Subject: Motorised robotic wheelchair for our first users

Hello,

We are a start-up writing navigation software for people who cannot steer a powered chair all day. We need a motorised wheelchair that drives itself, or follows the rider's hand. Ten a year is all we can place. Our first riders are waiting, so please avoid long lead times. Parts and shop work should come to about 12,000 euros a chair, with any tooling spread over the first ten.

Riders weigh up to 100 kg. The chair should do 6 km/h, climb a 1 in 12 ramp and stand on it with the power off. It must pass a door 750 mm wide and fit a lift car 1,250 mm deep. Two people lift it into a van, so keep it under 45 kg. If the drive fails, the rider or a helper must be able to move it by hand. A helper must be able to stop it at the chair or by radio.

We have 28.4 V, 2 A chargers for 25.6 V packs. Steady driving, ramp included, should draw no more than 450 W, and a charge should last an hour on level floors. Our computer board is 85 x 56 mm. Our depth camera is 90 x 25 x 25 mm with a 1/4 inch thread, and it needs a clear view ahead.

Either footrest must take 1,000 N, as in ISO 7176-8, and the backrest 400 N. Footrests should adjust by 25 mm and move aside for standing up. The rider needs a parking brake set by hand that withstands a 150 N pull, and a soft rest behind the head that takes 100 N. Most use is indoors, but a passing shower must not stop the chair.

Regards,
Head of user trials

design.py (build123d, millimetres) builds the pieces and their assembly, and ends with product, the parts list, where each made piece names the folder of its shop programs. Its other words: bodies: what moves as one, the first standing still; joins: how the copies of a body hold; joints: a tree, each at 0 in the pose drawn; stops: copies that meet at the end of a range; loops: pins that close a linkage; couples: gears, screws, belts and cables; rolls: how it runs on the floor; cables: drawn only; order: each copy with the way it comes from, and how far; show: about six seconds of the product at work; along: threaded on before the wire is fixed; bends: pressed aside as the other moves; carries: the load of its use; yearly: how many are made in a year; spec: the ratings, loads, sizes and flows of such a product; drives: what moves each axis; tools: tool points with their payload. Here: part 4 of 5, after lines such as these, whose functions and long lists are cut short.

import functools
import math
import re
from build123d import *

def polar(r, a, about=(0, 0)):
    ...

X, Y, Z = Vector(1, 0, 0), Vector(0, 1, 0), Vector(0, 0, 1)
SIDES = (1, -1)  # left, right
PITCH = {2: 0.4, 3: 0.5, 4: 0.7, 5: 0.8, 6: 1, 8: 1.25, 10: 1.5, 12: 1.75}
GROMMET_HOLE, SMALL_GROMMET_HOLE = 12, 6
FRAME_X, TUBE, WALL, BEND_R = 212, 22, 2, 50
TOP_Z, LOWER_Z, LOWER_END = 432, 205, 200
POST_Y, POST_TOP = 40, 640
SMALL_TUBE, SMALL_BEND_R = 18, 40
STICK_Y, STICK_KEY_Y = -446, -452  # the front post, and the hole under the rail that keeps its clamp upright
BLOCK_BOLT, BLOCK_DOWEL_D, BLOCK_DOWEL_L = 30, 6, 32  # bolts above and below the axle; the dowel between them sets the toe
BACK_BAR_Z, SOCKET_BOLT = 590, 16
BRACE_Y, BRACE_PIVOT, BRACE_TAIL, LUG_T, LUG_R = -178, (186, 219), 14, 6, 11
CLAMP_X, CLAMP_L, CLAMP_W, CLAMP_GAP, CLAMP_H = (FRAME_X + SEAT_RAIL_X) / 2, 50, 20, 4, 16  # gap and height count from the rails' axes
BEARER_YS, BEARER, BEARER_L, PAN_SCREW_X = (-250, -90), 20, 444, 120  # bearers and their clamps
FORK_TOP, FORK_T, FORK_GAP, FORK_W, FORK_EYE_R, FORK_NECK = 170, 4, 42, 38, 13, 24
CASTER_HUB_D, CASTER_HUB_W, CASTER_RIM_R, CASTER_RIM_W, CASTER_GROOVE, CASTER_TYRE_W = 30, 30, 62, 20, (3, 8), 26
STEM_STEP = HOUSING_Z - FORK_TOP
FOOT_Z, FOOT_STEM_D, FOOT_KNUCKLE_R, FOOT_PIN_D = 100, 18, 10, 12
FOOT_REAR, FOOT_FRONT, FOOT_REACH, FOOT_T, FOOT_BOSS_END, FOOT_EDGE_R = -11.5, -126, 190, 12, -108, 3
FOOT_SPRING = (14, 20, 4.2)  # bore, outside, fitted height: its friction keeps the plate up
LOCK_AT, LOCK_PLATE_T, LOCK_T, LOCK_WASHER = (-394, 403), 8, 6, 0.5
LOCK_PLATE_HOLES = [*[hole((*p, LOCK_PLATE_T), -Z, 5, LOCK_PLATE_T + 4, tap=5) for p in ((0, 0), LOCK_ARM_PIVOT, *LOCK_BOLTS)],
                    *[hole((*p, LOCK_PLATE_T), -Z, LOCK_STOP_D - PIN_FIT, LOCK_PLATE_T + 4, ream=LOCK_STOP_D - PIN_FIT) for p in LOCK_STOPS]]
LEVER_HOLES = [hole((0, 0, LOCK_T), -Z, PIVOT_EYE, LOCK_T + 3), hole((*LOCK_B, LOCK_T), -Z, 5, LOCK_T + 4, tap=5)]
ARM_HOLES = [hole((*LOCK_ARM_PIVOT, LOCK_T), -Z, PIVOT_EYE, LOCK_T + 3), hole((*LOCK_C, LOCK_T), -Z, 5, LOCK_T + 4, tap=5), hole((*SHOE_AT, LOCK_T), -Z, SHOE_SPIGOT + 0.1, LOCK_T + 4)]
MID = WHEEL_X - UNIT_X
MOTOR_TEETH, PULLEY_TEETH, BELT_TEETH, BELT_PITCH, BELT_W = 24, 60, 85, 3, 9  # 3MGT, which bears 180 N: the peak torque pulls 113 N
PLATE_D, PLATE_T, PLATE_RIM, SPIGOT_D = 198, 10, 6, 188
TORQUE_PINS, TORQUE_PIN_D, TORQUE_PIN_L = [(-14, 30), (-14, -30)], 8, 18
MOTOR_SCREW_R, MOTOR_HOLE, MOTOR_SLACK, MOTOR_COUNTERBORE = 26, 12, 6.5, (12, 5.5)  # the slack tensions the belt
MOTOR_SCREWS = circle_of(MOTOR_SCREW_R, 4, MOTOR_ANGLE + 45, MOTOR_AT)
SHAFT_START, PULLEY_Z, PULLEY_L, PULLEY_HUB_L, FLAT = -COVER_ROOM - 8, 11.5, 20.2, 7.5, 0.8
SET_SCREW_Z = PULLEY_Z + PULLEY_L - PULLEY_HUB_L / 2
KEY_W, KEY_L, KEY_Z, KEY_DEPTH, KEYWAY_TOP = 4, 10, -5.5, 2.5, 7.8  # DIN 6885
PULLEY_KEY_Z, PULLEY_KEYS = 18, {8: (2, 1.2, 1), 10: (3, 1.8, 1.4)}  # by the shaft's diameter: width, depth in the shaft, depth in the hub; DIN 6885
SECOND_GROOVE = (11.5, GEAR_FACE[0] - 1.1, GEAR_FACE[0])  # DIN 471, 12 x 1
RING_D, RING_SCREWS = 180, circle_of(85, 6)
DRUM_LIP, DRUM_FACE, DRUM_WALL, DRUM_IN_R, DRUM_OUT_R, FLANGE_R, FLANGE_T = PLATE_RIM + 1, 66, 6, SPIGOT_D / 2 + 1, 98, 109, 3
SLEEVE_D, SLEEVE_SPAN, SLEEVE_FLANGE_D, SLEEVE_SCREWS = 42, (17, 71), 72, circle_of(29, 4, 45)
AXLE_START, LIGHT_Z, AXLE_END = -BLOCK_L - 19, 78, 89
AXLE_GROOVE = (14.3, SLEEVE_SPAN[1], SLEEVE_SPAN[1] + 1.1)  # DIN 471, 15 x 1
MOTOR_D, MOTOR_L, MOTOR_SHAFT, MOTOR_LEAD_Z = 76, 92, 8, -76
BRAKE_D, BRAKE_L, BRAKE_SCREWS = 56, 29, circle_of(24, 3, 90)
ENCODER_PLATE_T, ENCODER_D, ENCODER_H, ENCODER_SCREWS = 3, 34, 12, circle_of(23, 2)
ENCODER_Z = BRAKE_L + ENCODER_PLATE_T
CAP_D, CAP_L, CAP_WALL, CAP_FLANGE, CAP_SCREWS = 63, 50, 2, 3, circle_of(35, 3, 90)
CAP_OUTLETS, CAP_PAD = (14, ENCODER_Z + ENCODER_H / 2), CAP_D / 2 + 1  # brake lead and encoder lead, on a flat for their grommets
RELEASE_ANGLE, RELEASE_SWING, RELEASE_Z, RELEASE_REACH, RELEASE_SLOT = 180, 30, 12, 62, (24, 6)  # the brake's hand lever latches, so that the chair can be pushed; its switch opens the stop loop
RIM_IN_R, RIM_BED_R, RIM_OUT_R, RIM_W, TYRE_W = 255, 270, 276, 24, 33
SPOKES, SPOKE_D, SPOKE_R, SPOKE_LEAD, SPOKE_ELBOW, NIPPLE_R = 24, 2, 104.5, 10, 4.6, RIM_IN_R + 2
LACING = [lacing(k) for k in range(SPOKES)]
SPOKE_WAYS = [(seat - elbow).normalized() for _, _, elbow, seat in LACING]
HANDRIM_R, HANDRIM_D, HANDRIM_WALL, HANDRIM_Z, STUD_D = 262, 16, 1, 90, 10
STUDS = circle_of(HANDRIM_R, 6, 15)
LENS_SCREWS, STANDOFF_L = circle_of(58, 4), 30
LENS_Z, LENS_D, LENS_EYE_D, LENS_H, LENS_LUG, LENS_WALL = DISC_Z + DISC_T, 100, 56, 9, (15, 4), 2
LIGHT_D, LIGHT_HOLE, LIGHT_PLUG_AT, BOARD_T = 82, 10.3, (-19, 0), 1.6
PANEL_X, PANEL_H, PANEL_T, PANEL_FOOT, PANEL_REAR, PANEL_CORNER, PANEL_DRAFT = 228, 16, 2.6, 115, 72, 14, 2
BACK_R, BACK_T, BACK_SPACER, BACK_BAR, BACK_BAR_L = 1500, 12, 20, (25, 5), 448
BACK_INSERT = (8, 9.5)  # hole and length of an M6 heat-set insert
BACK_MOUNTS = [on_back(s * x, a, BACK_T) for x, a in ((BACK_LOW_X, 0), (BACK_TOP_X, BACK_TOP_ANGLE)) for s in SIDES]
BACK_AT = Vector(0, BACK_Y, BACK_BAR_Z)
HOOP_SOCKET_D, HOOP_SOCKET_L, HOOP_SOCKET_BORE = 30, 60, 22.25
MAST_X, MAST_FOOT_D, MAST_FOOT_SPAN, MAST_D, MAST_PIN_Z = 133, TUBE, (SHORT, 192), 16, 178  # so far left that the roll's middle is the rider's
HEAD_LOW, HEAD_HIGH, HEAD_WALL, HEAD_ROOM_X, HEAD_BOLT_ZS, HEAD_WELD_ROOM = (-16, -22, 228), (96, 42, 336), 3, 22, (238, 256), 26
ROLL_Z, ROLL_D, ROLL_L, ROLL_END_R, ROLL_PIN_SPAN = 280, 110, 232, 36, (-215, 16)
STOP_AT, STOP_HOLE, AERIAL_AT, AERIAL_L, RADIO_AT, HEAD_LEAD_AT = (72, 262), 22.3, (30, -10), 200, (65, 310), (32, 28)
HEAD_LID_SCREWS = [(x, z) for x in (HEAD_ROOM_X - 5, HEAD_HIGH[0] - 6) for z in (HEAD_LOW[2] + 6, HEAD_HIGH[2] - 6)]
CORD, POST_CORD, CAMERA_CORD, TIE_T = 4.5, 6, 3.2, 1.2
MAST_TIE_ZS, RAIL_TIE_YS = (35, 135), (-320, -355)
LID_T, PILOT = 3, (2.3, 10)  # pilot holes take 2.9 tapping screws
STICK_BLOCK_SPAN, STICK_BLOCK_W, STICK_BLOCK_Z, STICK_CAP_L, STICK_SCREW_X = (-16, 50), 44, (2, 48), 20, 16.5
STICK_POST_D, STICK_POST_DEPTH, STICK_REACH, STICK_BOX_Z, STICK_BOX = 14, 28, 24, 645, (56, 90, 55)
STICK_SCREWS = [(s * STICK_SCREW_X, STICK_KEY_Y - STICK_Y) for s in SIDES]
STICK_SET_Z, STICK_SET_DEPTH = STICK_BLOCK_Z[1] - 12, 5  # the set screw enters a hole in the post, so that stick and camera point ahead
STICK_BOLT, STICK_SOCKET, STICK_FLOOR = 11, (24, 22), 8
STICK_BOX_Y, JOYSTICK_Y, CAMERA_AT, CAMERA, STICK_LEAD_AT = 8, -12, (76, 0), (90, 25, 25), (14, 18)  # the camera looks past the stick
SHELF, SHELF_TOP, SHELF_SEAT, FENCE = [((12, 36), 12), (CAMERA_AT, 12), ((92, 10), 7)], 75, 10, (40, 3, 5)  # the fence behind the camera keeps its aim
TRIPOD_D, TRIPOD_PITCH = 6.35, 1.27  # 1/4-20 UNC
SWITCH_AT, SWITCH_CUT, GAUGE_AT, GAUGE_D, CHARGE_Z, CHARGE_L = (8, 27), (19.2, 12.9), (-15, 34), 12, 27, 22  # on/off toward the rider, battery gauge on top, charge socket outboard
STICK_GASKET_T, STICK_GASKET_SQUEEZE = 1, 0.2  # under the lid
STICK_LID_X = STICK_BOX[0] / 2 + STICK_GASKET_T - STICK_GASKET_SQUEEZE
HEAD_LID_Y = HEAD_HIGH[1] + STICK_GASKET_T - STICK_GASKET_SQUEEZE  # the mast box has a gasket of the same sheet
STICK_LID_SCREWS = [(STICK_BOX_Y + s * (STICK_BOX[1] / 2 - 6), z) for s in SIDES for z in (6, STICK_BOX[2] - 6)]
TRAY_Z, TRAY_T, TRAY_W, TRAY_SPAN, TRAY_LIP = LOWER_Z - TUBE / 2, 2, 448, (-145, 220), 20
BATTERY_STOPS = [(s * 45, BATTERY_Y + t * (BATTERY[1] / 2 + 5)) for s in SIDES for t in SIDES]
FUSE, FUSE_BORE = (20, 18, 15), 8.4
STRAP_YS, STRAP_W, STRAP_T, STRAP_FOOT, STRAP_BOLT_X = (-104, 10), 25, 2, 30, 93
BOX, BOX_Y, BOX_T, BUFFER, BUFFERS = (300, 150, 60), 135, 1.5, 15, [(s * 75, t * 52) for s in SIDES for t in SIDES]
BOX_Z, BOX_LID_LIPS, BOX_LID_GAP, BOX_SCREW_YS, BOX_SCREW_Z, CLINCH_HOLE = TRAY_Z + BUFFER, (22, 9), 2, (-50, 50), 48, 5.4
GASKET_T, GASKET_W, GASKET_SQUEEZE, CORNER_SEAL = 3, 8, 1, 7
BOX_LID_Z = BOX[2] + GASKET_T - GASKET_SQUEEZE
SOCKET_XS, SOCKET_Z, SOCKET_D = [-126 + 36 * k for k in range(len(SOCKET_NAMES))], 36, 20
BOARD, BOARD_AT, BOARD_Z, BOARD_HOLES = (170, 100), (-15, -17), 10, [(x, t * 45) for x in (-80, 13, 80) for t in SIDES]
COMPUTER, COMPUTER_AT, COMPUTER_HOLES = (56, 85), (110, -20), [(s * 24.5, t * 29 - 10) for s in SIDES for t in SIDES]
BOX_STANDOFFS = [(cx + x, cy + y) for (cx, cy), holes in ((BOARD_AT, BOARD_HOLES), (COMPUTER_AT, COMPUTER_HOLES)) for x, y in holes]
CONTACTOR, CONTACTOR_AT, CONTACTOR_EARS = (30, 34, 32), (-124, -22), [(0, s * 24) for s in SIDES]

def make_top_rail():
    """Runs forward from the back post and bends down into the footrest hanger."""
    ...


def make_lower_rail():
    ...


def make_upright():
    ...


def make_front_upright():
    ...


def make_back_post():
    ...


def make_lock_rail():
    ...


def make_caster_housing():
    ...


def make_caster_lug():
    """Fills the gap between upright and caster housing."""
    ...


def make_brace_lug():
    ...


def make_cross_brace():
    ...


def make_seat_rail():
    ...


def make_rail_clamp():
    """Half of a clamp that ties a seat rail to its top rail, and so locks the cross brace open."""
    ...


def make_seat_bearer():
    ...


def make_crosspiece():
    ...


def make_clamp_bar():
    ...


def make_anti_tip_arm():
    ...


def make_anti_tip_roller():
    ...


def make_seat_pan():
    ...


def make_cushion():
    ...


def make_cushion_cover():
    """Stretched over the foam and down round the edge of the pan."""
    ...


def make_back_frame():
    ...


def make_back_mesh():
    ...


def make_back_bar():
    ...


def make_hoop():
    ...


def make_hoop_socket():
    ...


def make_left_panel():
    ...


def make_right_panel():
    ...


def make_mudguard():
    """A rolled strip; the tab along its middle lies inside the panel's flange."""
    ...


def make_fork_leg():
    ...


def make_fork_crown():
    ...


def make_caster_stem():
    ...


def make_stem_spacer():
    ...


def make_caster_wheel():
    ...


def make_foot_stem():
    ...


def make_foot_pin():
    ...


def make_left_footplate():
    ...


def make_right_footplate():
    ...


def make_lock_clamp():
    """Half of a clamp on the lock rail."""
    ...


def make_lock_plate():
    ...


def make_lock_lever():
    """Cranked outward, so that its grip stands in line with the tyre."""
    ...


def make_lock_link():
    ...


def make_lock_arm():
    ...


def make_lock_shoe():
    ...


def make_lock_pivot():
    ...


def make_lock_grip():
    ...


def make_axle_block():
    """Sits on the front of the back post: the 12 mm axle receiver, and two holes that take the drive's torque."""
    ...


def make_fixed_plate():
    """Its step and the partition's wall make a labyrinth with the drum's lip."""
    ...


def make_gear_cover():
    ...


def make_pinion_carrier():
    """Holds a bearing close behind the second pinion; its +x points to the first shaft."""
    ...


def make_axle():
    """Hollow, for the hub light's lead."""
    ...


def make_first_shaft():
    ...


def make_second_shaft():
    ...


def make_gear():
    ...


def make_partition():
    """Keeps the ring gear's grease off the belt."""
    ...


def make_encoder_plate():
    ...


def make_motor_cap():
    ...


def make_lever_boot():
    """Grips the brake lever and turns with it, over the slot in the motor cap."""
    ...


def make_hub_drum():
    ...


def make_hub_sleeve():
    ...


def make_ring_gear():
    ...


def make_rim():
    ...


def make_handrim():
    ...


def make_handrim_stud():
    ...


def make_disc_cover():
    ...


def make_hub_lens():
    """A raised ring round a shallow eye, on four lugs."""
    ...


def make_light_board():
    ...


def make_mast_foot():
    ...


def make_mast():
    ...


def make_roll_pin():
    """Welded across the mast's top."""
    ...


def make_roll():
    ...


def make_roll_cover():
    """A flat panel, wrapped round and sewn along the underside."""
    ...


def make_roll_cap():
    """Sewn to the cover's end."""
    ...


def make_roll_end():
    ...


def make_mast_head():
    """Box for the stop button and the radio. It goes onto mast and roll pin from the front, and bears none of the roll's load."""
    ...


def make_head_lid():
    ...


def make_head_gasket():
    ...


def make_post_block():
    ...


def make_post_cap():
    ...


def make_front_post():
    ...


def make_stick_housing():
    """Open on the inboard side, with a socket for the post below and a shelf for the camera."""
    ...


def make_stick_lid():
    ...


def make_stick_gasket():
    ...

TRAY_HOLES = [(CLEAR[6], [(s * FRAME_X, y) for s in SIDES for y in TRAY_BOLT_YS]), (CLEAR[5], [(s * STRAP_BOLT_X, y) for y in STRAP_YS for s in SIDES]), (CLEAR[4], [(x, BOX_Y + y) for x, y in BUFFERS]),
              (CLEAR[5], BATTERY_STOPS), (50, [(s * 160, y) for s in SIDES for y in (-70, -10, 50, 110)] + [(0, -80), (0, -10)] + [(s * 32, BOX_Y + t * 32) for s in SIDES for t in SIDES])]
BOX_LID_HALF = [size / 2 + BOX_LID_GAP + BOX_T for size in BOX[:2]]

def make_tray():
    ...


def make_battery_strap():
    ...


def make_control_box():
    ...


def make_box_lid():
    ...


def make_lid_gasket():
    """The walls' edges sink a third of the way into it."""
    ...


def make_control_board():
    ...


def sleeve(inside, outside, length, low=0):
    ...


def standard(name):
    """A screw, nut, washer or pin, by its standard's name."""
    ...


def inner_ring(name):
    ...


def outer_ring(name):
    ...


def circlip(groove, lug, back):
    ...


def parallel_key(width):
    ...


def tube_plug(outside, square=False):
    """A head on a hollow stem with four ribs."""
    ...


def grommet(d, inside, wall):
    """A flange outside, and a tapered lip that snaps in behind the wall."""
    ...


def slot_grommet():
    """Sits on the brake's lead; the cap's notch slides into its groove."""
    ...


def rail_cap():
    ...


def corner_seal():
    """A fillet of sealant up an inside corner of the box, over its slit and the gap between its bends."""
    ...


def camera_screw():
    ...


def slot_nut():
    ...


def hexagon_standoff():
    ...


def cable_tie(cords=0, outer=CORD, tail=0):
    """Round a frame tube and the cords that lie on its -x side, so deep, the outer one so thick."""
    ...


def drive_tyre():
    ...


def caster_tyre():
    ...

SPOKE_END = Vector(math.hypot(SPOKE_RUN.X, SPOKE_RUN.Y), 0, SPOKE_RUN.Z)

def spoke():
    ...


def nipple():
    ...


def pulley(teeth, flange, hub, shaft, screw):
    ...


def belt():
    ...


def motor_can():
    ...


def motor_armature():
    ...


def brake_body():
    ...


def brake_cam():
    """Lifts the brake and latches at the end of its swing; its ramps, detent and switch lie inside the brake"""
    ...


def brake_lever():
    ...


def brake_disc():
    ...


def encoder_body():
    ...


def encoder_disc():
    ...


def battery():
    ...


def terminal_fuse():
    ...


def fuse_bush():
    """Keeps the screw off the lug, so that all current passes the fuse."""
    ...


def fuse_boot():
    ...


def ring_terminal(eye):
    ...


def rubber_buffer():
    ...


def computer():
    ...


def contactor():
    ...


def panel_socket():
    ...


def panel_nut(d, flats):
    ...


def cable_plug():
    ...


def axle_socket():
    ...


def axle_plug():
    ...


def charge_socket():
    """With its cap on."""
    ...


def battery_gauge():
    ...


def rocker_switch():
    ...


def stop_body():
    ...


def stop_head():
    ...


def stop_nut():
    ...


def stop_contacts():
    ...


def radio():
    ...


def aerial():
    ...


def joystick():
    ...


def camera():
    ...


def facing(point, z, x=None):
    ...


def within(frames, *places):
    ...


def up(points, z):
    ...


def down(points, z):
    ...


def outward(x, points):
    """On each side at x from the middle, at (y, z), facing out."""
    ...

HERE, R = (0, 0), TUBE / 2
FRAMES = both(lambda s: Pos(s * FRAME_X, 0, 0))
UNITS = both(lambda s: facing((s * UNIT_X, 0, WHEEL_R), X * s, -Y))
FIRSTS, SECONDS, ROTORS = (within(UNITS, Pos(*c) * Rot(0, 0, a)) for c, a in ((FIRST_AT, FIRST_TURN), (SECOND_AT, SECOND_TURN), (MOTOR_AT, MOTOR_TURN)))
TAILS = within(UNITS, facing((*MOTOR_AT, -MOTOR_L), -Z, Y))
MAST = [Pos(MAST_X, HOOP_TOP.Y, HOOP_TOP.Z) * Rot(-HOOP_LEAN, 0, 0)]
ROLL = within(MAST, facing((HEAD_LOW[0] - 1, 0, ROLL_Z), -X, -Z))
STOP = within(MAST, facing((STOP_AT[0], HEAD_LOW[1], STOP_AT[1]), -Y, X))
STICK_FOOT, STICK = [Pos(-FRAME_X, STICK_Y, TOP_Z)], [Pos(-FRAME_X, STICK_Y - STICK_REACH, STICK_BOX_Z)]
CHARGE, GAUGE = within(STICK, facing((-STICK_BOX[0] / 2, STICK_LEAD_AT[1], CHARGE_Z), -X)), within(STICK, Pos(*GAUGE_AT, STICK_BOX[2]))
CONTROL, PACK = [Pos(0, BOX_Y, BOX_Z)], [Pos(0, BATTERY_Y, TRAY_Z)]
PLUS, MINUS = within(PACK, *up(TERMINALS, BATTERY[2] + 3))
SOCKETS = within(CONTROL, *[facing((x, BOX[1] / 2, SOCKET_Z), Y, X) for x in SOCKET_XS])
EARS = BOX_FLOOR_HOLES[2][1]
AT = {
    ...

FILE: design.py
    "Motor washer": within(UNITS, *up(MOTOR_SCREWS, PLATE_T - MOTOR_COUNTERBORE[1])), "Motor screw": within(UNITS, *up(MOTOR_SCREWS, PLATE_T - MOTOR_COUNTERBORE[1] + 1)),
    "Small pulley": within(ROTORS, Pos(0, 0, PULLEY_Z)), "Small pulley screw": within(ROTORS, facing((7.5, 0, SET_SCREW_Z), X)),
    "Brake": TAILS, "Brake disc": TAILS, "Brake cam": TAILS, "Slot grommet": TAILS, "Encoder plate": within(TAILS, Pos(0, 0, BRAKE_L)), "Brake screw": within(TAILS, *up(BRAKE_SCREWS, ENCODER_Z)),
    "Encoder": within(TAILS, Pos(0, 0, ENCODER_Z)), "Encoder disc": within(TAILS, Pos(0, 0, ENCODER_Z)), "Encoder screw": within(TAILS, *up(ENCODER_SCREWS, ENCODER_Z + 3)),
    "Motor cap": TAILS, "Lever boot": TAILS, "Cap screw": within(TAILS, *up(CAP_SCREWS, CAP_FLANGE)), "Brake lever": within(TAILS, facing((0, 0, RELEASE_Z), polar(1, RELEASE_ANGLE))),
    "Hub drum": UNITS, "Hub sleeve": UNITS, "Ring gear": UNITS, "Rim": UNITS, "Tyre": UNITS, "Disc cover": UNITS,
    "Ring screw": within(UNITS, *up(RING_SCREWS, DRUM_FACE)), "Sleeve screw": within(UNITS, *up(SLEEVE_SCREWS, SLEEVE_SPAN[1])),
    "Hub bearing": within(UNITS, *down([HERE], SLEEVE_SPAN[0] + 9), Pos(0, 0, SLEEVE_SPAN[1] - 9)), "Hub clip": within(UNITS, Pos(0, 0, SLEEVE_SPAN[1])),
    "Spoke": within(UNITS, *[facing(head, into, (seat.X - head.X, seat.Y - head.Y, 0)) for head, into, _, seat in LACING]),
    "Nipple": within(UNITS, *[facing(seat, way) for (*_, seat), way in zip(LACING, SPOKE_WAYS)]),
    "Handrim": within(UNITS, Pos(0, 0, HANDRIM_Z)), "Handrim stud": within(UNITS, *up(STUDS, MID + RIM_W / 2)), "Handrim screw": within(UNITS, *down(STUDS, MID - RIM_W / 2)),
    "Light board": within(UNITS, Pos(0, 0, LIGHT_Z)), "Light washer": within(UNITS, Pos(0, 0, LIGHT_Z + BOARD_T)), "Light nut": within(UNITS, Pos(0, 0, LIGHT_Z + BOARD_T + 2)),
    "Disc standoff": within(UNITS, *up(LENS_SCREWS, DRUM_FACE)), "Hub lens": within(UNITS, Pos(0, 0, LENS_Z)), "Lens screw": within(UNITS, *up(LENS_SCREWS, LENS_Z + LENS_LUG[1])),
    # backrest and mast
    "Hoop": [Pos()], "Hoop socket": within(FRAMES, Pos(0, POST_Y, POST_TOP)),
    "Socket bolt": within(FRAMES, *[facing((0, POST_Y - HOOP_SOCKET_D / 2, POST_TOP + s * SOCKET_BOLT), -Y) for s in SIDES]),
    "Socket nut": within(FRAMES, *[facing((0, POST_Y + HOOP_SOCKET_D / 2, POST_TOP + s * SOCKET_BOLT), Y) for s in SIDES]),
    "Back bar": [Pos(0, POST_Y - R - BACK_BAR[1] / 2, BACK_BAR_Z)],
    "Back bar bolt": within(FRAMES, facing((0, POST_Y - R - BACK_BAR[1], BACK_BAR_Z), -Y)), "Back bar nut": within(FRAMES, facing((0, POST_Y + R, BACK_BAR_Z), Y)),
    "Back frame": [Pos(BACK_AT)], "Back mesh": [Pos(BACK_AT)],
    "Back insert": [facing(BACK_AT + p, rear) for p, rear in BACK_MOUNTS], "Back spacer": [facing(BACK_AT + p, rear) for p, rear in BACK_MOUNTS],
    "Lower back screw": [facing(BACK_AT + p + rear * (BACK_SPACER + BACK_BAR[1]), rear) for p, rear in BACK_MOUNTS[:2]],
    "Upper back screw": [facing(BACK_AT + p + rear * (BACK_SPACER + TUBE), rear) for p, rear in BACK_MOUNTS[2:]],
    "Mast foot": MAST, "Mast": MAST, "Mast head": MAST,
    "Mast bolt": within(MAST, facing((MAST_FOOT_D / 2, 0, MAST_PIN_Z), X)), "Mast spring": within(MAST, facing((-MAST_FOOT_D / 2, 0, MAST_PIN_Z), -X)),
    "Mast wing nut": within(MAST, facing((-MAST_FOOT_D / 2 - 0.5, 0, MAST_PIN_Z), -X, Y)),
    "Mast tie": within(MAST, *[facing((0, 0, z), Z, -Y) for z in MAST_TIE_ZS]), "Rail tie": [facing((-FRAME_X, y, TOP_Z), Y, -X) for y in RAIL_TIE_YS],
    "Head bolt": within(MAST, *[facing((0, HEAD_LOW[1], z), -Y) for z in HEAD_BOLT_ZS]),
    "Head nut": within(MAST, *[facing((0, MAST_D / 2, z), Y) for z in HEAD_BOLT_ZS]),
    "Roll pin": within(MAST, facing((0, 0, ROLL_Z), X, -Z)), "Roll": ROLL, "Roll cover": ROLL, "Roll cap": ROLL, "Roll end": ROLL,
    "Head gasket": within(MAST, facing((0, HEAD_LID_Y, 0), -Y, X)), "Head lid": within(MAST, facing((0, HEAD_LID_Y + LID_T, 0), -Y, X)),
    "Head lid screw": within(MAST, *[facing((x, HEAD_LID_Y + LID_T, z), Y) for x, z in HEAD_LID_SCREWS]),
    "Stop button": STOP, "Stop head": STOP, "Stop contacts": STOP, "Stop nut": within(STOP, Pos(0, 0, 2 - HEAD_WALL)),
    "Radio": within(MAST, facing((RADIO_AT[0], HEAD_LOW[1] + HEAD_WALL, RADIO_AT[1]), Y, X)),
    "Aerial": within(MAST, Pos(*AERIAL_AT, HEAD_HIGH[2])), "Aerial nut": within(MAST, *down([AERIAL_AT], HEAD_HIGH[2] - HEAD_WALL)),
    # front post
    "Post block": STICK_FOOT, "Post cap": within(STICK_FOOT, facing((0, STICK_BLOCK_SPAN[0] + STICK_CAP_L, 0), -Y, X)),
    "Post cap screw": within(STICK_FOOT, *down(STICK_SCREWS, -CLAMP_H)), "Post key screw": within(STICK_FOOT, *down([(0, STICK_KEY_Y - STICK_Y)], -CLAMP_H)),
    "Post set screw": within(STICK_FOOT, facing((0, STICK_SET_DEPTH - STICK_POST_D / 2 - 16, STICK_SET_Z), -Y)),
    "Front post": [Pos(-FRAME_X, STICK_Y, 0)], "Stick housing": STICK,
    "Housing bolt": within(STICK, facing((-STICK_SOCKET[0] / 2, 0, -STICK_BOLT), -X)), "Housing nut": within(STICK, facing((STICK_SOCKET[0] / 2, 0, -STICK_BOLT), X)),
    "Stick gasket": within(STICK, facing((STICK_LID_X - STICK_GASKET_T, 0, 0), X, Y)),
    "Stick lid": within(STICK, facing((STICK_LID_X, 0, 0), X, Y)), "Stick lid screw": within(STICK, *[facing((STICK_LID_X + LID_T, y, z), X) for y, z in STICK_LID_SCREWS]),
    "Joystick": within(STICK, Pos(0, JOYSTICK_Y, STICK_BOX[2])), "Joystick nut": within(STICK, *down([(0, JOYSTICK_Y)], STICK_BOX[2] - HEAD_WALL)),
    "Camera": within(STICK, Pos(*CAMERA_AT, SHELF_TOP)), "Camera screw": within(STICK, *down([CAMERA_AT], SHELF_TOP - SHELF_SEAT)),
    "Main switch": within(STICK, facing((SWITCH_AT[0], STICK_BOX_Y + STICK_BOX[1] / 2, SWITCH_AT[1]), Y, X)),
    "Battery gauge": GAUGE, "Gauge nut": within(GAUGE, *down([HERE], -HEAD_WALL)), "Charge socket": CHARGE, "Charge socket nut": within(CHARGE, *down([HERE], -HEAD_WALL)),
    "Grommet": within(MAST, Pos(*HEAD_LEAD_AT, HEAD_LOW[2])) + within(STICK, Pos(*STICK_LEAD_AT)),
    "Small grommet": within(TAILS, facing((0, -CAP_PAD, CAP_OUTLETS[1]), Y)),
    # tray, battery and control box
    "Tray": [Pos(0, 0, TRAY_Z)], "Tray bolt": down(TRAY_HOLES[0][1], TRAY_Z - TRAY_T), "Tray nut": up(TRAY_HOLES[0][1], LOWER_Z + R),
    "Battery": PACK, "Battery strap": [Pos(0, y, TRAY_Z) for y in STRAP_YS],
    "Strap bolt": down(TRAY_HOLES[1][1], TRAY_Z - TRAY_T), "Strap nut": up(TRAY_HOLES[1][1], TRAY_Z + STRAP_T),
    "Battery stop": up(BATTERY_STOPS, TRAY_Z), "Battery stop nut": down(BATTERY_STOPS, TRAY_Z - TRAY_T),
    "Fuse": [PLUS], "Fuse boot": [PLUS], "Plus lug": [PLUS * Pos(0, 0, FUSE[2])], "Fuse bush": [PLUS * Pos(0, 0, FUSE[2] + 1)], "Plus screw": [PLUS * Pos(0, 0, FUSE[2] + 2.5)],
    "Minus lug": [MINUS], "Minus screw": [MINUS * Pos(0, 0, 1)],
    "Control box": CONTROL, "Box lid": CONTROL, "Lid gasket": within(CONTROL, Pos(0, 0, BOX_LID_Z - GASKET_T)),
    "Corner seal": within(CONTROL, *[Pos(s * (BOX_T - BOX[0] / 2), t * (BOX_T - BOX[1] / 2), BOX_T) * Rot(0, 0, 90 * k) for k, (s, t) in enumerate(((1, 1), (-1, 1), (-1, -1), (1, -1)))]),
    "Buffer": up(TRAY_HOLES[2][1], TRAY_Z), "Buffer screw": within(CONTROL, *up(BUFFERS, BOX_T)), "Buffer nut": down(TRAY_HOLES[2][1], TRAY_Z - TRAY_T),
    "Box standoff": within(CONTROL, *up(BOX_STANDOFFS, 0)), "Board screw": within(CONTROL, *up(BOX_STANDOFFS, BOARD_Z + BOARD_T)),
    "Control board": within(CONTROL, Pos(*BOARD_AT, BOARD_Z)), "Computer": within(CONTROL, Pos(*COMPUTER_AT, BOARD_Z)),
    "Contactor": within(CONTROL, Pos(*CONTACTOR_AT, BOX_T)), "Contactor screw": within(CONTROL, *up(EARS, BOX_T + 2)), "Contactor nut": within(CONTROL, *down(EARS, 0)),
    "Clinch nut": within(CONTROL, *outward(BOX[0] / 2, [(y, BOX_SCREW_Z) for y in BOX_SCREW_YS])),
    "Box lid screw": within(CONTROL, *outward(BOX_LID_HALF[0], [(y, BOX_SCREW_Z) for y in BOX_SCREW_YS])),
    "Socket": SOCKETS, "Socket ring": within(SOCKETS, *down([HERE], -BOX_T)), "Plug": SOCKETS,
}
BEARING_OF = {"Stem bearing": "6001", "Caster bearing": "608", "First bearing": "6000", "Second bearing": "6001", "Pinion bearing": "6002", "Hub bearing": "6002"}
for _name in BEARING_OF:
    AT[_name + " inner"] = AT[_name + " outer"] = AT.pop(_name)

STANDARD = {
    "Brace bolt": "ISO7380 M6x35", "Brace nut": "ISO10511 M6", "Centre bolt": "ISO4762 M8x60", "Centre nut": "ISO10511 M8",
    "Clamp bolt": "ISO4762 M6x45", "Clamp nut": "ISO10511 M6", "Pan screw": "ISO10642 M5x16", "Pan nut": "ISO10511 M5", "Bar screw": "ISO4762 M5x50", "Crosspiece screw": "ISO4762 M5x30",
    "Stem nut": "ISO10511 M10", "Caster bolt": "ISO4017 M8x60", "Caster nut": "ISO10511 M8",
    "Pin nut": "ISO10511 M8", "Hanger bolt": "ISO7380 M5x30", "Hanger nut": "ISO10511 M5",
    "Roller washer": "ISO7089 M6", "Roller bolt": "ISO7380 M6x50", "Roller nut": "ISO10511 M6",
    "Lock washer": "ISO7089 M5", "Lock screw": "ISO4762 M5x40", "Lock stop": "ISO2338 6x14", "Pivot spring": "DIN137 M8",
    "Guard screw": "ISO7380 M4x10", "Guard nut": "ISO10511 M4", "Panel bolt": "ISO7380 M5x40", "Panel nut": "ISO10511 M5",
    "Block bolt": "ISO4762 M6x35", "Axle washer": "ISO7089 M12", "Axle nut": "ISO10511 M12", "Torque pin": f"ISO2338 {TORQUE_PIN_D}x{TORQUE_PIN_L}", "Cover dowel": "ISO2338 4x16",
    "Block dowel": f"ISO2338 {BLOCK_DOWEL_D}x{BLOCK_DOWEL_L}", "Carrier dowel": "ISO2338 4x16", "Carrier screw": "ISO4762 M4x12",
    "Cover screw": "ISO4762 M4x25", "Partition screw": "ISO7380 M4x35", "Large pulley screw": "ISO4026 M5x10", "Small pulley screw": "ISO4026 M4x4", "Motor screw": "ISO4762 M5x12", "Motor washer": "ISO7089 M5",
    "Brake screw": "ISO4762 M3x40", "Encoder screw": "ISO4762 M3x6", "Cap screw": "ISO4762 M3x10", "Ring screw": "ISO4762 M5x20", "Sleeve screw": "ISO7380 M5x12",
    "Handrim screw": "ISO7380 M5x35", "Light washer": "NYLON M10", "Light nut": "ISO4035 M10x1", "Lens screw": "ISO7380 M4x12",
    "Socket bolt": "ISO7380 M5x40", "Socket nut": "ISO10511 M5", "Back bar bolt": "ISO7380 M6x35", "Back bar nut": "ISO10511 M6",
    "Lower back screw": "ISO7380 M6x35", "Upper back screw": "ISO7380 M6x50",
    "Mast bolt": "ISO4762 M5x30", "Mast spring": "DIN137 M5", "Mast wing nut": "DIN315 M5", "Head bolt": "ISO7380 M5x40", "Head nut": "ISO10511 M5", "Head lid screw": "TAPPING 2.9x9.5",
    "Post cap screw": "ISO4762 M5x30", "Post key screw": "ISO4762 M5x10", "Post set screw": "ISO4026 M6x16", "Housing bolt": "ISO7380 M4x30", "Housing nut": "ISO10511 M4", "Stick lid screw": "TAPPING 2.9x9.5",
    "Tray bolt": "ISO7380 M6x35", "Tray nut": "ISO10511 M6", "Strap bolt": "ISO7380 M5x12", "Strap nut": "ISO10511 M5", "Plus screw": "ISO4762 M6x25", "Minus screw": "ISO4762 M6x10",
    "Buffer screw": "ISO7380 M4x6", "Buffer nut": "ISO10511 M4", "Box standoff": "STANDOFF M3x10", "Board screw": "ISO7380 M3x6", "Contactor screw": "ISO4762 M4x10", "Contactor nut": "ISO10511 M4",
    "Battery stop": "ISO4762 M5x10", "Battery stop nut": "ISO10511 M5", "Clinch nut": "CLINCH M4", "Box lid screw": "ISO7380 M4x6",
}


def placed(name, shape=None):
    shape = standard(STANDARD[name]) if shape is None else shape
    return [place * shape for place in AT[name]]


if __name__ == "__main__":
    assembly = Compound(children=[
        *placed("Top rail", make_top_rail()),  # Top rail
        *placed("Lower rail", make_lower_rail()),  # Lower rail
        *placed("Lock rail", make_lock_rail()),  # Lock rail
        *placed("Front upright", make_front_upright()),  # Front upright
        *placed("Upright", make_upright()),  # Upright
        *placed("Back post", make_back_post()),  # Back post
        *placed("Rail cap", rail_cap()),  # Rail cap
        *placed("Caster housing", make_caster_housing()),  # Caster housing
        *placed("Caster lug", make_caster_lug()),  # Caster lug
        *placed("Brace lug", make_brace_lug()),  # Brace lug
        *placed("Cross brace", make_cross_brace()),  # Cross brace
        *placed("Seat rail", make_seat_rail()),  # Seat rail
        *placed("Rail plug", tube_plug(TUBE)),  # Rail plug
        *placed("Brace bolt"),  # Brace bolt
        *placed("Brace nut"),  # Brace nut
        *placed("Centre bolt"),  # Centre bolt
        *placed("Centre spacer", sleeve(8.2, 16, LUG_T)),  # Centre spacer
        *placed("Centre nut"),  # Centre nut
        *placed("Rail clamp", make_rail_clamp()),  # Rail clamp
        *placed("Seat bearer", make_seat_bearer()),  # Seat bearer
        *placed("Bearer plug", tube_plug(BEARER, square=True)),  # Bearer plug
        *placed("Clamp bolt"),  # Clamp bolt
        *placed("Clamp nut"),  # Clamp nut
        *placed("Seat pan", make_seat_pan()),  # Seat pan
        *placed("Pan screw"),  # Pan screw
        *placed("Pan nut"),  # Pan nut
        *placed("Cushion", make_cushion()),  # Cushion
        *placed("Cushion cover", make_cushion_cover()),  # Cushion cover
        *placed("Crosspiece", make_crosspiece()),  # Crosspiece
        *placed("Clamp bar", make_clamp_bar()),  # Clamp bar
        *placed("Slot nut", slot_nut()),  # Slot nut
        *placed("Bar washer", sleeve(5.3, 15, 2)),  # Bar washer
        *placed("Bar screw"),  # Bar screw
        *placed("Crosspiece screw"),  # Crosspiece screw
        *placed("Fork crown", make_fork_crown()),  # Fork crown
        *placed("Fork leg", make_fork_leg()),  # Fork leg
        *placed("Caster stem", make_caster_stem()),  # Caster stem
        *placed("Stem collar", sleeve(12.2, 16, STEM_STEP)),  # Stem collar
        *placed("Stem spacer", make_stem_spacer()),  # Stem spacer
        *placed("Stem washer", sleeve(10.2, 16, 2)),  # Stem washer
        *placed("Stem nut"),  # Stem nut
        *placed("Caster wheel", make_caster_wheel()),  # Caster wheel
        *placed("Caster tyre", caster_tyre()),  # Caster tyre
        *placed("Bearing spacer", sleeve(8.2, 12, CASTER_HUB_W - 14)),  # Bearing spacer
        *placed("Fork spacer", sleeve(8.2, 12, (FORK_GAP - CASTER_HUB_W) / 2)),  # Fork spacer
        *placed("Caster bolt"),  # Caster bolt
        *placed("Caster nut"),  # Caster nut
        *placed("Foot stem", make_foot_stem()),  # Foot stem
        *placed("Foot pin", make_foot_pin()),  # Foot pin
        *placed("Left footplate", make_left_footplate()),  # Left footplate
        *placed("Right footplate", make_right_footplate()),  # Right footplate
        *placed("Foot washer", sleeve(12.1, 18, -FOOT_REAR - FOOT_KNUCKLE_R)),  # Foot washer
        *placed("Foot spring", sleeve(*FOOT_SPRING)),  # Foot spring
        *placed("Pin washer", sleeve(8.4, 24, 2)),  # Pin washer
        *placed("Pin nut"),  # Pin nut
        *placed("Hanger bolt"),  # Hanger bolt
        *placed("Hanger nut"),  # Hanger nut
        *placed("Hanger tie", cable_tie(tail=18)),  # Hanger tie
        *placed("Anti-tip arm", make_anti_tip_arm()),  # Anti-tip arm
        *placed("Arm plug", tube_plug(SMALL_TUBE)),  # Arm plug
        *placed("Anti-tip roller", make_anti_tip_roller()),  # Anti-tip roller
        *placed("Roller bush", sleeve(6.2, 10, 20)),  # Roller bush
        *placed("Roller washer"),  # Roller washer
        *placed("Roller nut"),  # Roller nut
        *placed("Roller bolt"),  # Roller bolt
        *placed("Lock clamp", make_lock_clamp()),  # Lock clamp
        *placed("Lock washer"),  # Lock washer
        *placed("Lock screw"),  # Lock screw
        *placed("Lock plate", make_lock_plate()),  # Lock plate
        *placed("Lock stop"),  # Lock stop
        *placed("Lock lever", make_lock_lever()),  # Lock lever
        *placed("Lock grip", make_lock_grip()),  # Lock grip
        *placed("Lock arm", make_lock_arm()),  # Lock arm
        *placed("Lock link", make_lock_link()),  # Lock link
        *placed("Lock shoe", make_lock_shoe()),  # Lock shoe
        *placed("Lock pivot", make_lock_pivot()),  # Lock pivot
        *placed("Pivot washer", sleeve(8.4, 16, LOCK_WASHER)),  # Pivot washer
        *placed("Pivot spring"),  # Pivot spring
        *placed("Left panel", make_left_panel()),  # Left panel
        *placed("Right panel", make_right_panel()),  # Right panel
        *placed("Mudguard", make_mudguard()),  # Mudguard
        *placed("Guard screw"),  # Guard screw
        *placed("Guard nut"),  # Guard nut
        *placed("Panel bolt"),  # Panel bolt
        *placed("Panel spacer", sleeve(5.3, 12, PANEL_X - FRAME_X - R)),  # Panel spacer
        *placed("Panel nut"),  # Panel nut
        *placed("Axle block", make_axle_block()),  # Axle block
        *placed("Block bolt"),  # Block bolt
        *placed("Block dowel"),  # Block dowel
        *placed("Axle washer"),  # Axle washer
        *placed("Axle nut"),  # Axle nut
        *placed("Axle socket", axle_socket()),  # Axle socket
        *placed("Axle plug", axle_plug()),  # Axle plug
        *placed("Fixed plate", make_fixed_plate()),  # Fixed plate
        *placed("Axle", make_axle()),  # Axle
        *placed("Gear cover", make_gear_cover()),  # Gear cover
        *placed("Partition", make_partition()),  # Partition
        *placed("Torque pin"),  # Torque pin
        *placed("Cover dowel"),  # Cover dowel
        *placed("Cover screw"),  # Cover screw
        *placed("Partition screw"),  # Partition screw
        *placed("First shaft", make_first_shaft()),  # First shaft
        *placed("Large pulley", pulley(PULLEY_TEETH, None, 33, 10, 5)),  # Large pulley
        *placed("Large pulley screw"),  # Large pulley screw
        *placed("Large pulley key", parallel_key(PULLEY_KEYS[10][0])),  # Large pulley key
        *placed("Second shaft", make_second_shaft()),  # Second shaft
        *placed("Pinion carrier", make_pinion_carrier()),  # Pinion carrier
        *placed("Carrier dowel"),  # Carrier dowel
        *placed("Carrier screw"),  # Carrier screw
        *placed("Gear", make_gear()),  # Gear
        *placed("Gear key", parallel_key(KEY_W)),  # Gear key
        *placed("Gear clip", circlip(SECOND_GROOVE[0], 3.3, 1.8)),  # Gear clip
        *placed("Belt", belt()),  # Belt
        *placed("Motor", motor_can()),  # Motor
        *placed("Armature", motor_armature()),  # Armature
        *placed("Motor washer"),  # Motor washer
        *placed("Motor screw"),  # Motor screw
        *placed("Small pulley", pulley(MOTOR_TEETH, 26, 16, MOTOR_SHAFT, 4)),  # Small pulley
        *placed("Small pulley screw"),  # Small pulley screw
        *placed("Small pulley key", parallel_key(PULLEY_KEYS[MOTOR_SHAFT][0])),  # Small pulley key
        *placed("Brake", brake_body()),  # Brake
        *placed("Brake disc", brake_disc()),  # Brake disc
        *placed("Brake cam", brake_cam()),  # Brake cam
        *placed("Encoder plate", make_encoder_plate()),  # Encoder plate
        *placed("Brake screw"),  # Brake screw
        *placed("Encoder", encoder_body()),  # Encoder
        *placed("Encoder disc", encoder_disc()),  # Encoder disc
        *placed("Encoder screw"),  # Encoder screw
        *placed("Motor cap", make_motor_cap()),  # Motor cap
        *placed("Cap screw"),  # Cap screw
        *placed("Brake lever", brake_lever()),  # Brake lever
        *placed("Lever boot", make_lever_boot()),  # Lever boot
        *placed("Hub drum", make_hub_drum()),  # Hub drum
        *placed("Hub sleeve", make_hub_sleeve()),  # Hub sleeve
        *placed("Ring gear", make_ring_gear()),  # Ring gear
        *placed("Rim", make_rim()),  # Rim
        *placed("Tyre", drive_tyre()),  # Tyre
        *placed("Disc cover", make_disc_cover()),  # Disc cover
        *placed("Ring screw"),  # Ring screw
        *placed("Sleeve screw"),  # Sleeve screw
        *placed("Hub clip", circlip(AXLE_GROOVE[0], 3.6, 2.2)),  # Hub clip
        *placed("Spoke", spoke()),  # Spoke
        *placed("Nipple", nipple()),  # Nipple
        *placed("Handrim", make_handrim()),  # Handrim
        *placed("Handrim stud", make_handrim_stud()),  # Handrim stud
        *placed("Handrim screw"),  # Handrim screw
        *placed("Light board", make_light_board()),  # Light board
        *placed("Light washer"),  # Light washer
        *placed("Light nut"),  # Light nut
        *placed("Disc standoff", hexagon_standoff()),  # Disc standoff
        *placed("Hub lens", make_hub_lens()),  # Hub lens
        *placed("Lens screw"),  # Lens screw
        *placed("Hoop", make_hoop()),  # Hoop
        *placed("Hoop socket", make_hoop_socket()),  # Hoop socket
        *placed("Socket bolt"),  # Socket bolt
        *placed("Socket nut"),  # Socket nut
        *placed("Back bar", make_back_bar()),  # Back bar
        *placed("Back bar bolt"),  # Back bar bolt
        *placed("Back bar nut"),  # Back bar nut
        *placed("Back frame", make_back_frame()),  # Back frame
        *placed("Back mesh", make_back_mesh()),  # Back mesh
        *placed("Back insert", sleeve(6, BACK_INSERT[0] + 0.08, BACK_INSERT[1], -BACK_INSERT[1])),  # Back insert
        *placed("Back spacer", sleeve(6.3, 12, BACK_SPACER)),  # Back spacer
        *placed("Lower back screw"),  # Lower back screw
        *placed("Upper back screw"),  # Upper back screw
        *placed("Mast foot", make_mast_foot()),  # Mast foot
        *placed("Mast", make_mast()),  # Mast
        *placed("Mast head", make_mast_head()),  # Mast head
        *placed("Mast bolt"),  # Mast bolt
        *placed("Mast spring"),  # Mast spring
        *placed("Mast wing nut"),  # Mast wing nut
        *placed("Mast tie", cable_tie(CORD)),  # Mast tie
        *placed("Rail tie", cable_tie(POST_CORD + CAMERA_CORD, POST_CORD)),  # Rail tie
        *placed("Head bolt"),  # Head bolt
        *placed("Head nut"),  # Head nut
        *placed("Roll pin", make_roll_pin()),  # Roll pin
        *placed("Roll", make_roll()),  # Roll
        *placed("Roll cover", make_roll_cover()),  # Roll cover
        *placed("Roll cap", make_roll_cap()),  # Roll cap
        *placed("Roll end", make_roll_end()),  # Roll end
        *placed("Head gasket", make_head_gasket()),  # Head gasket
        *placed("Head lid", make_head_lid()),  # Head lid
        *placed("Head lid screw"),  # Head lid screw
        *placed("Stop button", stop_body()),  # Stop button
        *placed("Stop head", stop_head()),  # Stop head
        *placed("Stop contacts", stop_contacts()),  # Stop contacts
        *placed("Stop nut", stop_nut()),  # Stop nut
        *placed("Radio", radio()),  # Radio
        *placed("Aerial", aerial()),  # Aerial
        *placed("Aerial nut", panel_nut(6, 10)),  # Aerial nut
        *placed("Post block", make_post_block()),  # Post block
        *placed("Post cap", make_post_cap()),  # Post cap
        *placed("Post cap screw"),  # Post cap screw
        *placed("Post key screw"),  # Post key screw
        *placed("Post set screw"),  # Post set screw
        *placed("Front post", make_front_post()),  # Front post
        *placed("Stick housing", make_stick_housing()),  # Stick housing
        *placed("Housing bolt"),  # Housing bolt
        *placed("Housing nut"),  # Housing nut

        *placed("Stick gasket", make_stick_gasket()),  # Stick gasket
        *placed("Stick lid", make_stick_lid()),  # Stick lid
        *placed("Stick lid screw"),  # Stick lid screw
        *placed("Joystick", joystick()),  # Joystick
        *placed("Joystick nut", sleeve(22, 29, 6)),  # Joystick nut
        *placed("Camera", camera()),  # Camera
        *placed("Camera screw", camera_screw()),  # Camera screw
        *placed("Main switch", rocker_switch()),  # Main switch
        *placed("Battery gauge", battery_gauge()),  # Battery gauge
        *placed("Gauge nut", panel_nut(GAUGE_D, 15)),  # Gauge nut
        *placed("Charge socket", charge_socket()),  # Charge socket
        *placed("Charge socket nut", sleeve(22, 28, 4)),  # Charge socket nut
        *placed("Grommet", grommet(GROMMET_HOLE, 8, HEAD_WALL)),  # Grommet
        *placed("Small grommet", grommet(SMALL_GROMMET_HOLE, 3.5, CAP_WALL)),  # Small grommet
        *placed("Slot grommet", slot_grommet()),  # Slot grommet
        *placed("Tray", make_tray()),  # Tray
        *placed("Tray bolt"),  # Tray bolt
        *placed("Tray nut"),  # Tray nut
        *placed("Battery", battery()),  # Battery
        *placed("Battery strap", make_battery_strap()),  # Battery strap
        *placed("Strap bolt"),  # Strap bolt
        *placed("Strap nut"),  # Strap nut
        *placed("Battery stop"),  # Battery stop
        *placed("Battery stop nut"),  # Battery stop nut
        *placed("Fuse", terminal_fuse()),  # Fuse
        *placed("Fuse boot", fuse_boot()),  # Fuse boot
        *placed("Plus lug", ring_terminal(FUSE_BORE)),  # Plus lug
        *placed("Fuse bush", fuse_bush()),  # Fuse bush
        *placed("Plus screw"),  # Plus screw
        *placed("Minus lug", ring_terminal(6.4)),  # Minus lug
        *placed("Minus screw"),  # Minus screw
        *placed("Control box", make_control_box()),  # Control box
        *placed("Box lid", make_box_lid()),  # Box lid
        *placed("Lid gasket", make_lid_gasket()),  # Lid gasket
        *placed("Corner seal", corner_seal()),  # Corner seal
        *placed("Buffer", rubber_buffer()),  # Buffer
        *placed("Buffer screw"),  # Buffer screw
        *placed("Buffer nut"),  # Buffer nut
        *placed("Box standoff"),  # Box standoff
        *placed("Board screw"),  # Board screw
        *placed("Control board", make_control_board()),  # Control board
        *placed("Computer", computer()),  # Computer
        *placed("Contactor", contactor()),  # Contactor
        *placed("Contactor screw"),  # Contactor screw
        *placed("Contactor nut"),  # Contactor nut
        *placed("Clinch nut"),  # Clinch nut
        *placed("Box lid screw"),  # Box lid screw
        *placed("Socket", panel_socket()),  # Socket
        *placed("Socket ring", panel_nut(SOCKET_D, 24)),  # Socket ring
        *placed("Plug", cable_plug()),  # Plug
        *placed("Stem bearing inner", inner_ring("6001")),  # Stem bearing inner
        *placed("Stem bearing outer", outer_ring("6001")),  # Stem bearing outer
        *placed("Caster bearing inner", inner_ring("608")),  # Caster bearing inner
        *placed("Caster bearing outer", outer_ring("608")),  # Caster bearing outer
        *placed("First bearing inner", inner_ring("6000")),  # First bearing inner
        *placed("First bearing outer", outer_ring("6000")),  # First bearing outer
        *placed("Second bearing inner", inner_ring("6001")),  # Second bearing inner
        *placed("Second bearing outer", outer_ring("6001")),  # Second bearing outer
        *placed("Pinion bearing inner", inner_ring("6002")),  # Pinion bearing inner
        *placed("Pinion bearing outer", outer_ring("6002")),  # Pinion bearing outer
        *placed("Hub bearing inner", inner_ring("6002")),  # Hub bearing inner
        *placed("Hub bearing outer", outer_ring("6002")),  # Hub bearing outer
    ])


# ======== the product

def copies(name, share=None, of=2):
    """The names of a piece's copies, or of one share of them: 0 the left, 1 the right."""
    names = [f"{name}-{k + 1}" for k in range(len(AT[name]))]
    return names if share is None else names[share * len(names) // of:(share + 1) * len(names) // of]


def share(k, *names):
    return [c for name in names for c in copies(name, k)]


def place_of(copy):
    name, _, number = copy.rpartition("-")
    return AT[name][int(number) - 1]


def point(place, *local):
    return [round(v, 3) for v in (place * Pos(*local)).position]


def heading(place, way=Z):
    return [round(v, 6) for v in (place * Pos(way)).position - place.position]


def put(*names, side=None, only=None, way=Z, travel=40, **more):
    """One step for each copy, which comes along its own axis "way"; further names go in with it."""
    rows = list(zip(*(copies(name, side) for name in names)))
    rows = rows if only is None else [rows[k] for k in only]
    return [{"put": list(row), "from": heading(place_of(row[0]), way), "travel": travel, **more} for row in rows]


def put_all(*names, **how):
    return [step for name in names for step in put(name, **how)]


def put_bearing(name, **how):
    return put(name + " outer", name + " inner", **how)


def group(name, *steps):
    return [{"group": name, "steps": [step for some in steps for step in some]}]


def put_group(name, way, travel):
    return [{"put": ["@" + name], "from": list(way), "travel": travel}]


def pairs(first, second, how):
    """Joins each copy of the second piece to the copy of the first that it belongs to."""
    a, b = copies(first), copies(second)
    n = max(len(a), len(b))
    return [[a[k * len(a) // n], b[k * len(b) // n], how] for k in range(n)]


def thread(male, d, start, end, pitch=None):
    return {"male": male, "d": d, "pitch": pitch or PITCH[d], "from": list(start), "to": list(end)}


def along_z(male, d, z0, z1, places=(HERE,), pitch=None):
    return [thread(male, d, (*p, z0), (*p, z1), pitch) for p in places]


def tapped(holes, thickness):
    return [thread(False, h["tap"], h["at"], Vector(h["at"]) + Vector(h["along"]) * thickness) for h in holes if "tap" in h]


def made(material, finish, *names, **more):
    return {name: {"folder": re.sub("[ -]", "_", name.lower()), "material": material, "finish": finish, **more} for name in names}


def bought(what, material, finish, grams, **more):
    return {"bought": what, "material": material, "finish": finish, "grams": grams, **more}


AL, SHEET, STEEL, STAINLESS, BLACK, SILVER = "aluminium 6061-T6", "aluminium 5052-H32", "alloy steel 42CrMo4", "stainless steel 304", "black plastic", "aluminium"
MOTOR_NAME = "brushed DC motor 24 V 200 W, 0.65 N m at 2900 rpm, 76 x 92, shaft 8 at both ends, with keyseat"
BRAKE_NAME = "spring-applied brake 1 N m, 24 V 9 W, bore 8, 56 x 29, with latching hand release, its microswitch and a screw-in lever"
ENCODER_NAME = "optical kit encoder 500 lines, 5 V, bore 8"
STOP_NAME = "emergency stop button 22 mm, 40 mm head, twist release, 2 NC"
SOCKET_NAME = "keyed circular panel socket 20 mm, IP67, 25 A a power pin, with ring"  # each has its own keying and pins, two to a pole for the battery: one shape for all
STICK_NAME = "Hall-effect joystick, 2 axes, 5 V, 0.5 to 4.5 V out, IP66, with panel seal and ring nut"
CHARGE_NAME = "XLR charge socket, 3 poles, 7.5 A, round flange, with sealing cap and ring nut"
GAUGE_NAME = "LED battery gauge for 24 V LiFePO4, 12 mm, two wires, IP65, with nut"
AERIAL_NAME = "whip aerial 920 MHz, 200 long, with nut"

PIECES = {
    **made(AL, SILVER, "Top rail", "Lower rail", "Lock rail", "Front upright", "Upright", "Back post", "Lock clamp", "Caster housing", "Caster lug", "Brace lug", "Cross brace", "Seat rail", "Rail clamp", "Seat bearer",
           "Anti-tip arm", "Hoop", "Hoop socket", "Back bar", "Stem spacer", "Post block", "Post cap", "Front post", "Axle block", "Encoder plate", "Hub sleeve", "Pinion carrier"),
    **made(AL, "#4b555c paint", "Mast foot", "Mast", "Roll pin"),
    **made(AL, "#94b4be paint", "Left footplate", "Right footplate"),
    **made(AL, "black anodised aluminium", "Fixed plate", "Gear cover", "Hub drum"),
    **made(AL, "black anodised aluminium", "Lock plate", threads=tapped(LOCK_PLATE_HOLES, LOCK_PLATE_T)),
    **made("aluminium 6063-T6", SILVER, "Crosspiece", "Clamp bar", "Rim"),
    **made(SHEET, "black paint", "Seat pan", "Tray", "Battery strap", "Control box", "Box lid"),
    **made(SHEET, "white paint", "Mudguard"),
    **made(STAINLESS, "stainless steel", "Fork crown", "Fork leg", "Lock link", "Lock shoe", "Handrim stud"),
    **made(STAINLESS, "chrome", "Handrim"),
    **made(STAINLESS, "stainless steel", "Lock lever", threads=tapped(LEVER_HOLES, LOCK_T)),
    **made(STAINLESS, "stainless steel", "Lock arm", threads=tapped(ARM_HOLES, LOCK_T)),
    **made(STEEL, "zinc steel", "Lock pivot", threads=along_z(True, 5, -1.1, -LOCK_T)),
    **made(STEEL, "zinc steel", "Axle", "Caster stem", "Foot stem", "Foot pin"),
    **made(STEEL, "blackened steel", "First shaft", "Second shaft", "Gear", "Ring gear"),
    **made("acetal (POM)", BLACK, "Caster wheel", "Anti-tip roller"),
    **made("ABS", "#1c1e22 plastic", "Left panel", "Right panel"),
    **made("ABS", "#2a2e35 plastic", "Disc cover"),
    **made("ABS", "#3b3a38 plastic", "Back frame"),
    **made("fabric", "#25282b fabric", "Back mesh", "Cushion cover"),
    **made("foam", "dark grey foam", "Cushion", "Roll", "Lid gasket"),
    **made("rubber EPDM", "black rubber", "Stick gasket", "Head gasket"),
    **made("leather", "#c8582a leather", "Roll cover", "Roll cap", "Roll end"),
    **made("ASA", BLACK, "Motor cap", "Lock grip"),
    **made("TPU", "black rubber", "Lever boot"),
    **made("PETG", BLACK, "Partition"),
    **made("ASA", "#4a94d6 plastic", "Stick housing"),
    **made("ASA", "#e8edf0 plastic", "Mast head"),
    **made("acrylic", "#e8edf0 plastic", "Head lid", "Stick lid"),
    **made("PETG", "#45b8ff plastic", "Hub lens"),
    **made("FR4", "green plastic", "Control board", "Light board"),
    **{name: {"bought": what} for name, what in STANDARD.items()},
    **{f"{name} {ring}": {"bought": "BEARING " + size} for name, size in BEARING_OF.items() for ring in ("inner", "outer")},
    "Rail plug": bought("tube end plug or cap, plug for tube dia. 22 x 1-2", "polyethylene", BLACK, 2),
    "Arm plug": bought("tube end plug or cap, plug for tube dia. 18 x 1-2", "polyethylene", BLACK, 1.3),
    "Bearer plug": bought("tube end plug or cap, plug for tube 20 x 20 x 1-2", "polyethylene", BLACK, 2),
    "Grommet": bought("snap-in rubber grommet for a 12 mm hole, bore 8, 3 mm panel", "rubber", "black rubber", 1, flexible=True),
    "Small grommet": bought("snap-in rubber grommet for a 6 mm hole, bore 3.5, 2 mm panel", "rubber", "black rubber", 0.3, flexible=True),
    "Slot grommet": bought("slide-in rubber grommet for a 6 x 17 notch, bore 3.5, 2 mm panel", "rubber", "black rubber", 0.8, flexible=True),
    "Rail cap": bought("push-in rubber bumper, head 20 x 4, for a 5 mm hole", "rubber", "#d5dce4 rubber", 1.5, flexible=True),
    "Corner seal": bought("MS polymer sealant, a bead from the cartridge", "rubber", "black rubber", 2, flexible=True),
    "Back insert": bought("heat-set insert M6 x 9.5, knurl 8.7, for a hole of 8, brass", "brass", "brass", 2.3, threads=along_z(False, 6, 0, -BACK_INSERT[1])),  # drawn without its knurl
    "Foot washer": bought("shim ring DIN 988 12 x 18 x 1.5", "stainless steel 304", "stainless steel", 1.7),
    "Camera screw": bought("camera screw 1/4-20 x 16, flat head 16, stainless", "stainless steel 304", "stainless steel", 8, threads=along_z(True, TRIPOD_D, 0, -16, pitch=TRIPOD_PITCH)),
    "Centre spacer": bought("round spacer M8 x 6, outside 16, aluminium", "aluminium 6061", SILVER, 2.4),
    "Slot nut": bought("T-slot nut for profile, slot 6, M5, steel", "steel", "zinc steel", 3, threads=along_z(False, 5, 0, 3.6)),
    "Bar washer": bought("thick washer DIN 7349 M5", "stainless steel 304", "stainless steel", 2.4),
    "Stem collar": bought("round spacer M12 x 6, outside 16, stainless", "stainless steel 304", "stainless steel", 4),
    "Stem washer": bought("support washer DIN 988 10 x 16 x 2", "stainless steel 304", "stainless steel", 2),
    "Bearing spacer": bought("round spacer M8 x 16, outside 12, aluminium", "aluminium 6061", SILVER, 2.6),
    "Fork spacer": bought("round spacer M8 x 6, outside 12, aluminium", "aluminium 6061", SILVER, 1),
    "Foot spring": bought("wave spring with shim ends, 20 x 14, free length 7.6, 100 N at 4.2, stainless", "stainless steel 304", "stainless steel", 1.5),
    "Pin washer": bought("large washer ISO 7093 M8", "stainless steel 304", "stainless steel", 6),
    "Hanger tie": bought("cable tie 4.8 x 120", "PA6", "#8fa3b5 plastic", 1, flexible=True),
    **{name: bought("cable tie 4.8 x 120, black, cut off at its head", "PA6", BLACK, 0.8, flexible=True) for name in ("Mast tie", "Rail tie")},
    "Roller bush": bought("round spacer M6 x 20, outside 10, stainless", "stainless steel 304", "stainless steel", 8),
    "Pivot washer": bought("PTFE washer 8.4 x 16 x 0.5", "PTFE", "white plastic", 0.2),
    "Panel spacer": bought("rubber washer 5.3 x 12 x 5, EPDM 70 Shore A", "rubber", "black rubber", 0.6),  # takes up the scatter of the formed wall
    "Back spacer": bought("round spacer M6 x 20, outside 12, aluminium", "aluminium 6061", SILVER, 4.4),
    "Disc standoff": bought("male-female hexagon standoff M4 x 30 + 8, 7 across flats, brass", "brass", "brass", 10.8, threads=along_z(True, 4, -1.05, -8) + along_z(False, 4, STANDOFF_L, STANDOFF_L - 8)),
    "Caster tyre": bought("solid caster tyre 6 x 1 inch, polyurethane", "rubber", "#8d9896 rubber", 130),
    "Tyre": bought("puncture-proof wheelchair tyre 24 x 1 1/4 (32-540), polyurethane foam", "rubber", "#a3b0b0 rubber", 880),
    "Spoke": bought("J-bend spoke 14 gauge, 156 long, stainless", "stainless steel 304", "black paint", 4, flexible=True,
                    threads=[thread(True, SPOKE_D, SPOKE_END - (SPOKE_END - Z * SPOKE_ELBOW).normalized() * 12, SPOKE_END, 0.45)]),
    "Nipple": bought("spoke nipple 14 gauge x 14, nickel-plated brass", "brass", "chrome", 1, threads=along_z(False, SPOKE_D, 3, -11, pitch=0.45)),
    "Large pulley": bought("timing pulley 3MGT, 60 teeth, 9 mm belt, bore 10 with keyway, no flanges", "aluminium 6061", SILVER, 95, threads=[thread(False, 5, (5, 0, SET_SCREW_Z - PULLEY_Z), (16.5, 0, SET_SCREW_Z - PULLEY_Z))]),
    "Small pulley": bought("timing pulley 3MGT, 24 teeth, 9 mm belt, bore 8 with keyway", "aluminium 6061", SILVER, 14, threads=[thread(False, 4, (4, 0, SET_SCREW_Z - PULLEY_Z), (8, 0, SET_SCREW_Z - PULLEY_Z))]),
    "Belt": bought("timing belt 3MGT, pitch 3 mm, 9 wide, endless, 255 long, 85 teeth", "rubber", "black rubber", 5, flexible=True),
    "Gear key": bought("parallel key DIN6885 A 4 x 4 x 10, steel C45", "steel C45", "bright steel", 1.2),
    "Large pulley key": bought("parallel key DIN6885 A 3 x 3 x 10, steel C45", "steel C45", "bright steel", 0.7),
    "Small pulley key": bought("parallel key DIN6885 A 2 x 2 x 10, steel C45", "steel C45", "bright steel", 0.3),
    "Gear clip": bought("shaft circlip DIN 471 12 x 1, groove 11.5 x 1.1", "spring steel", "blackened spring steel", 0.5),
    "Hub clip": bought("shaft circlip DIN 471 15 x 1, groove 14.3 x 1.1", "spring steel", "blackened spring steel", 0.7),
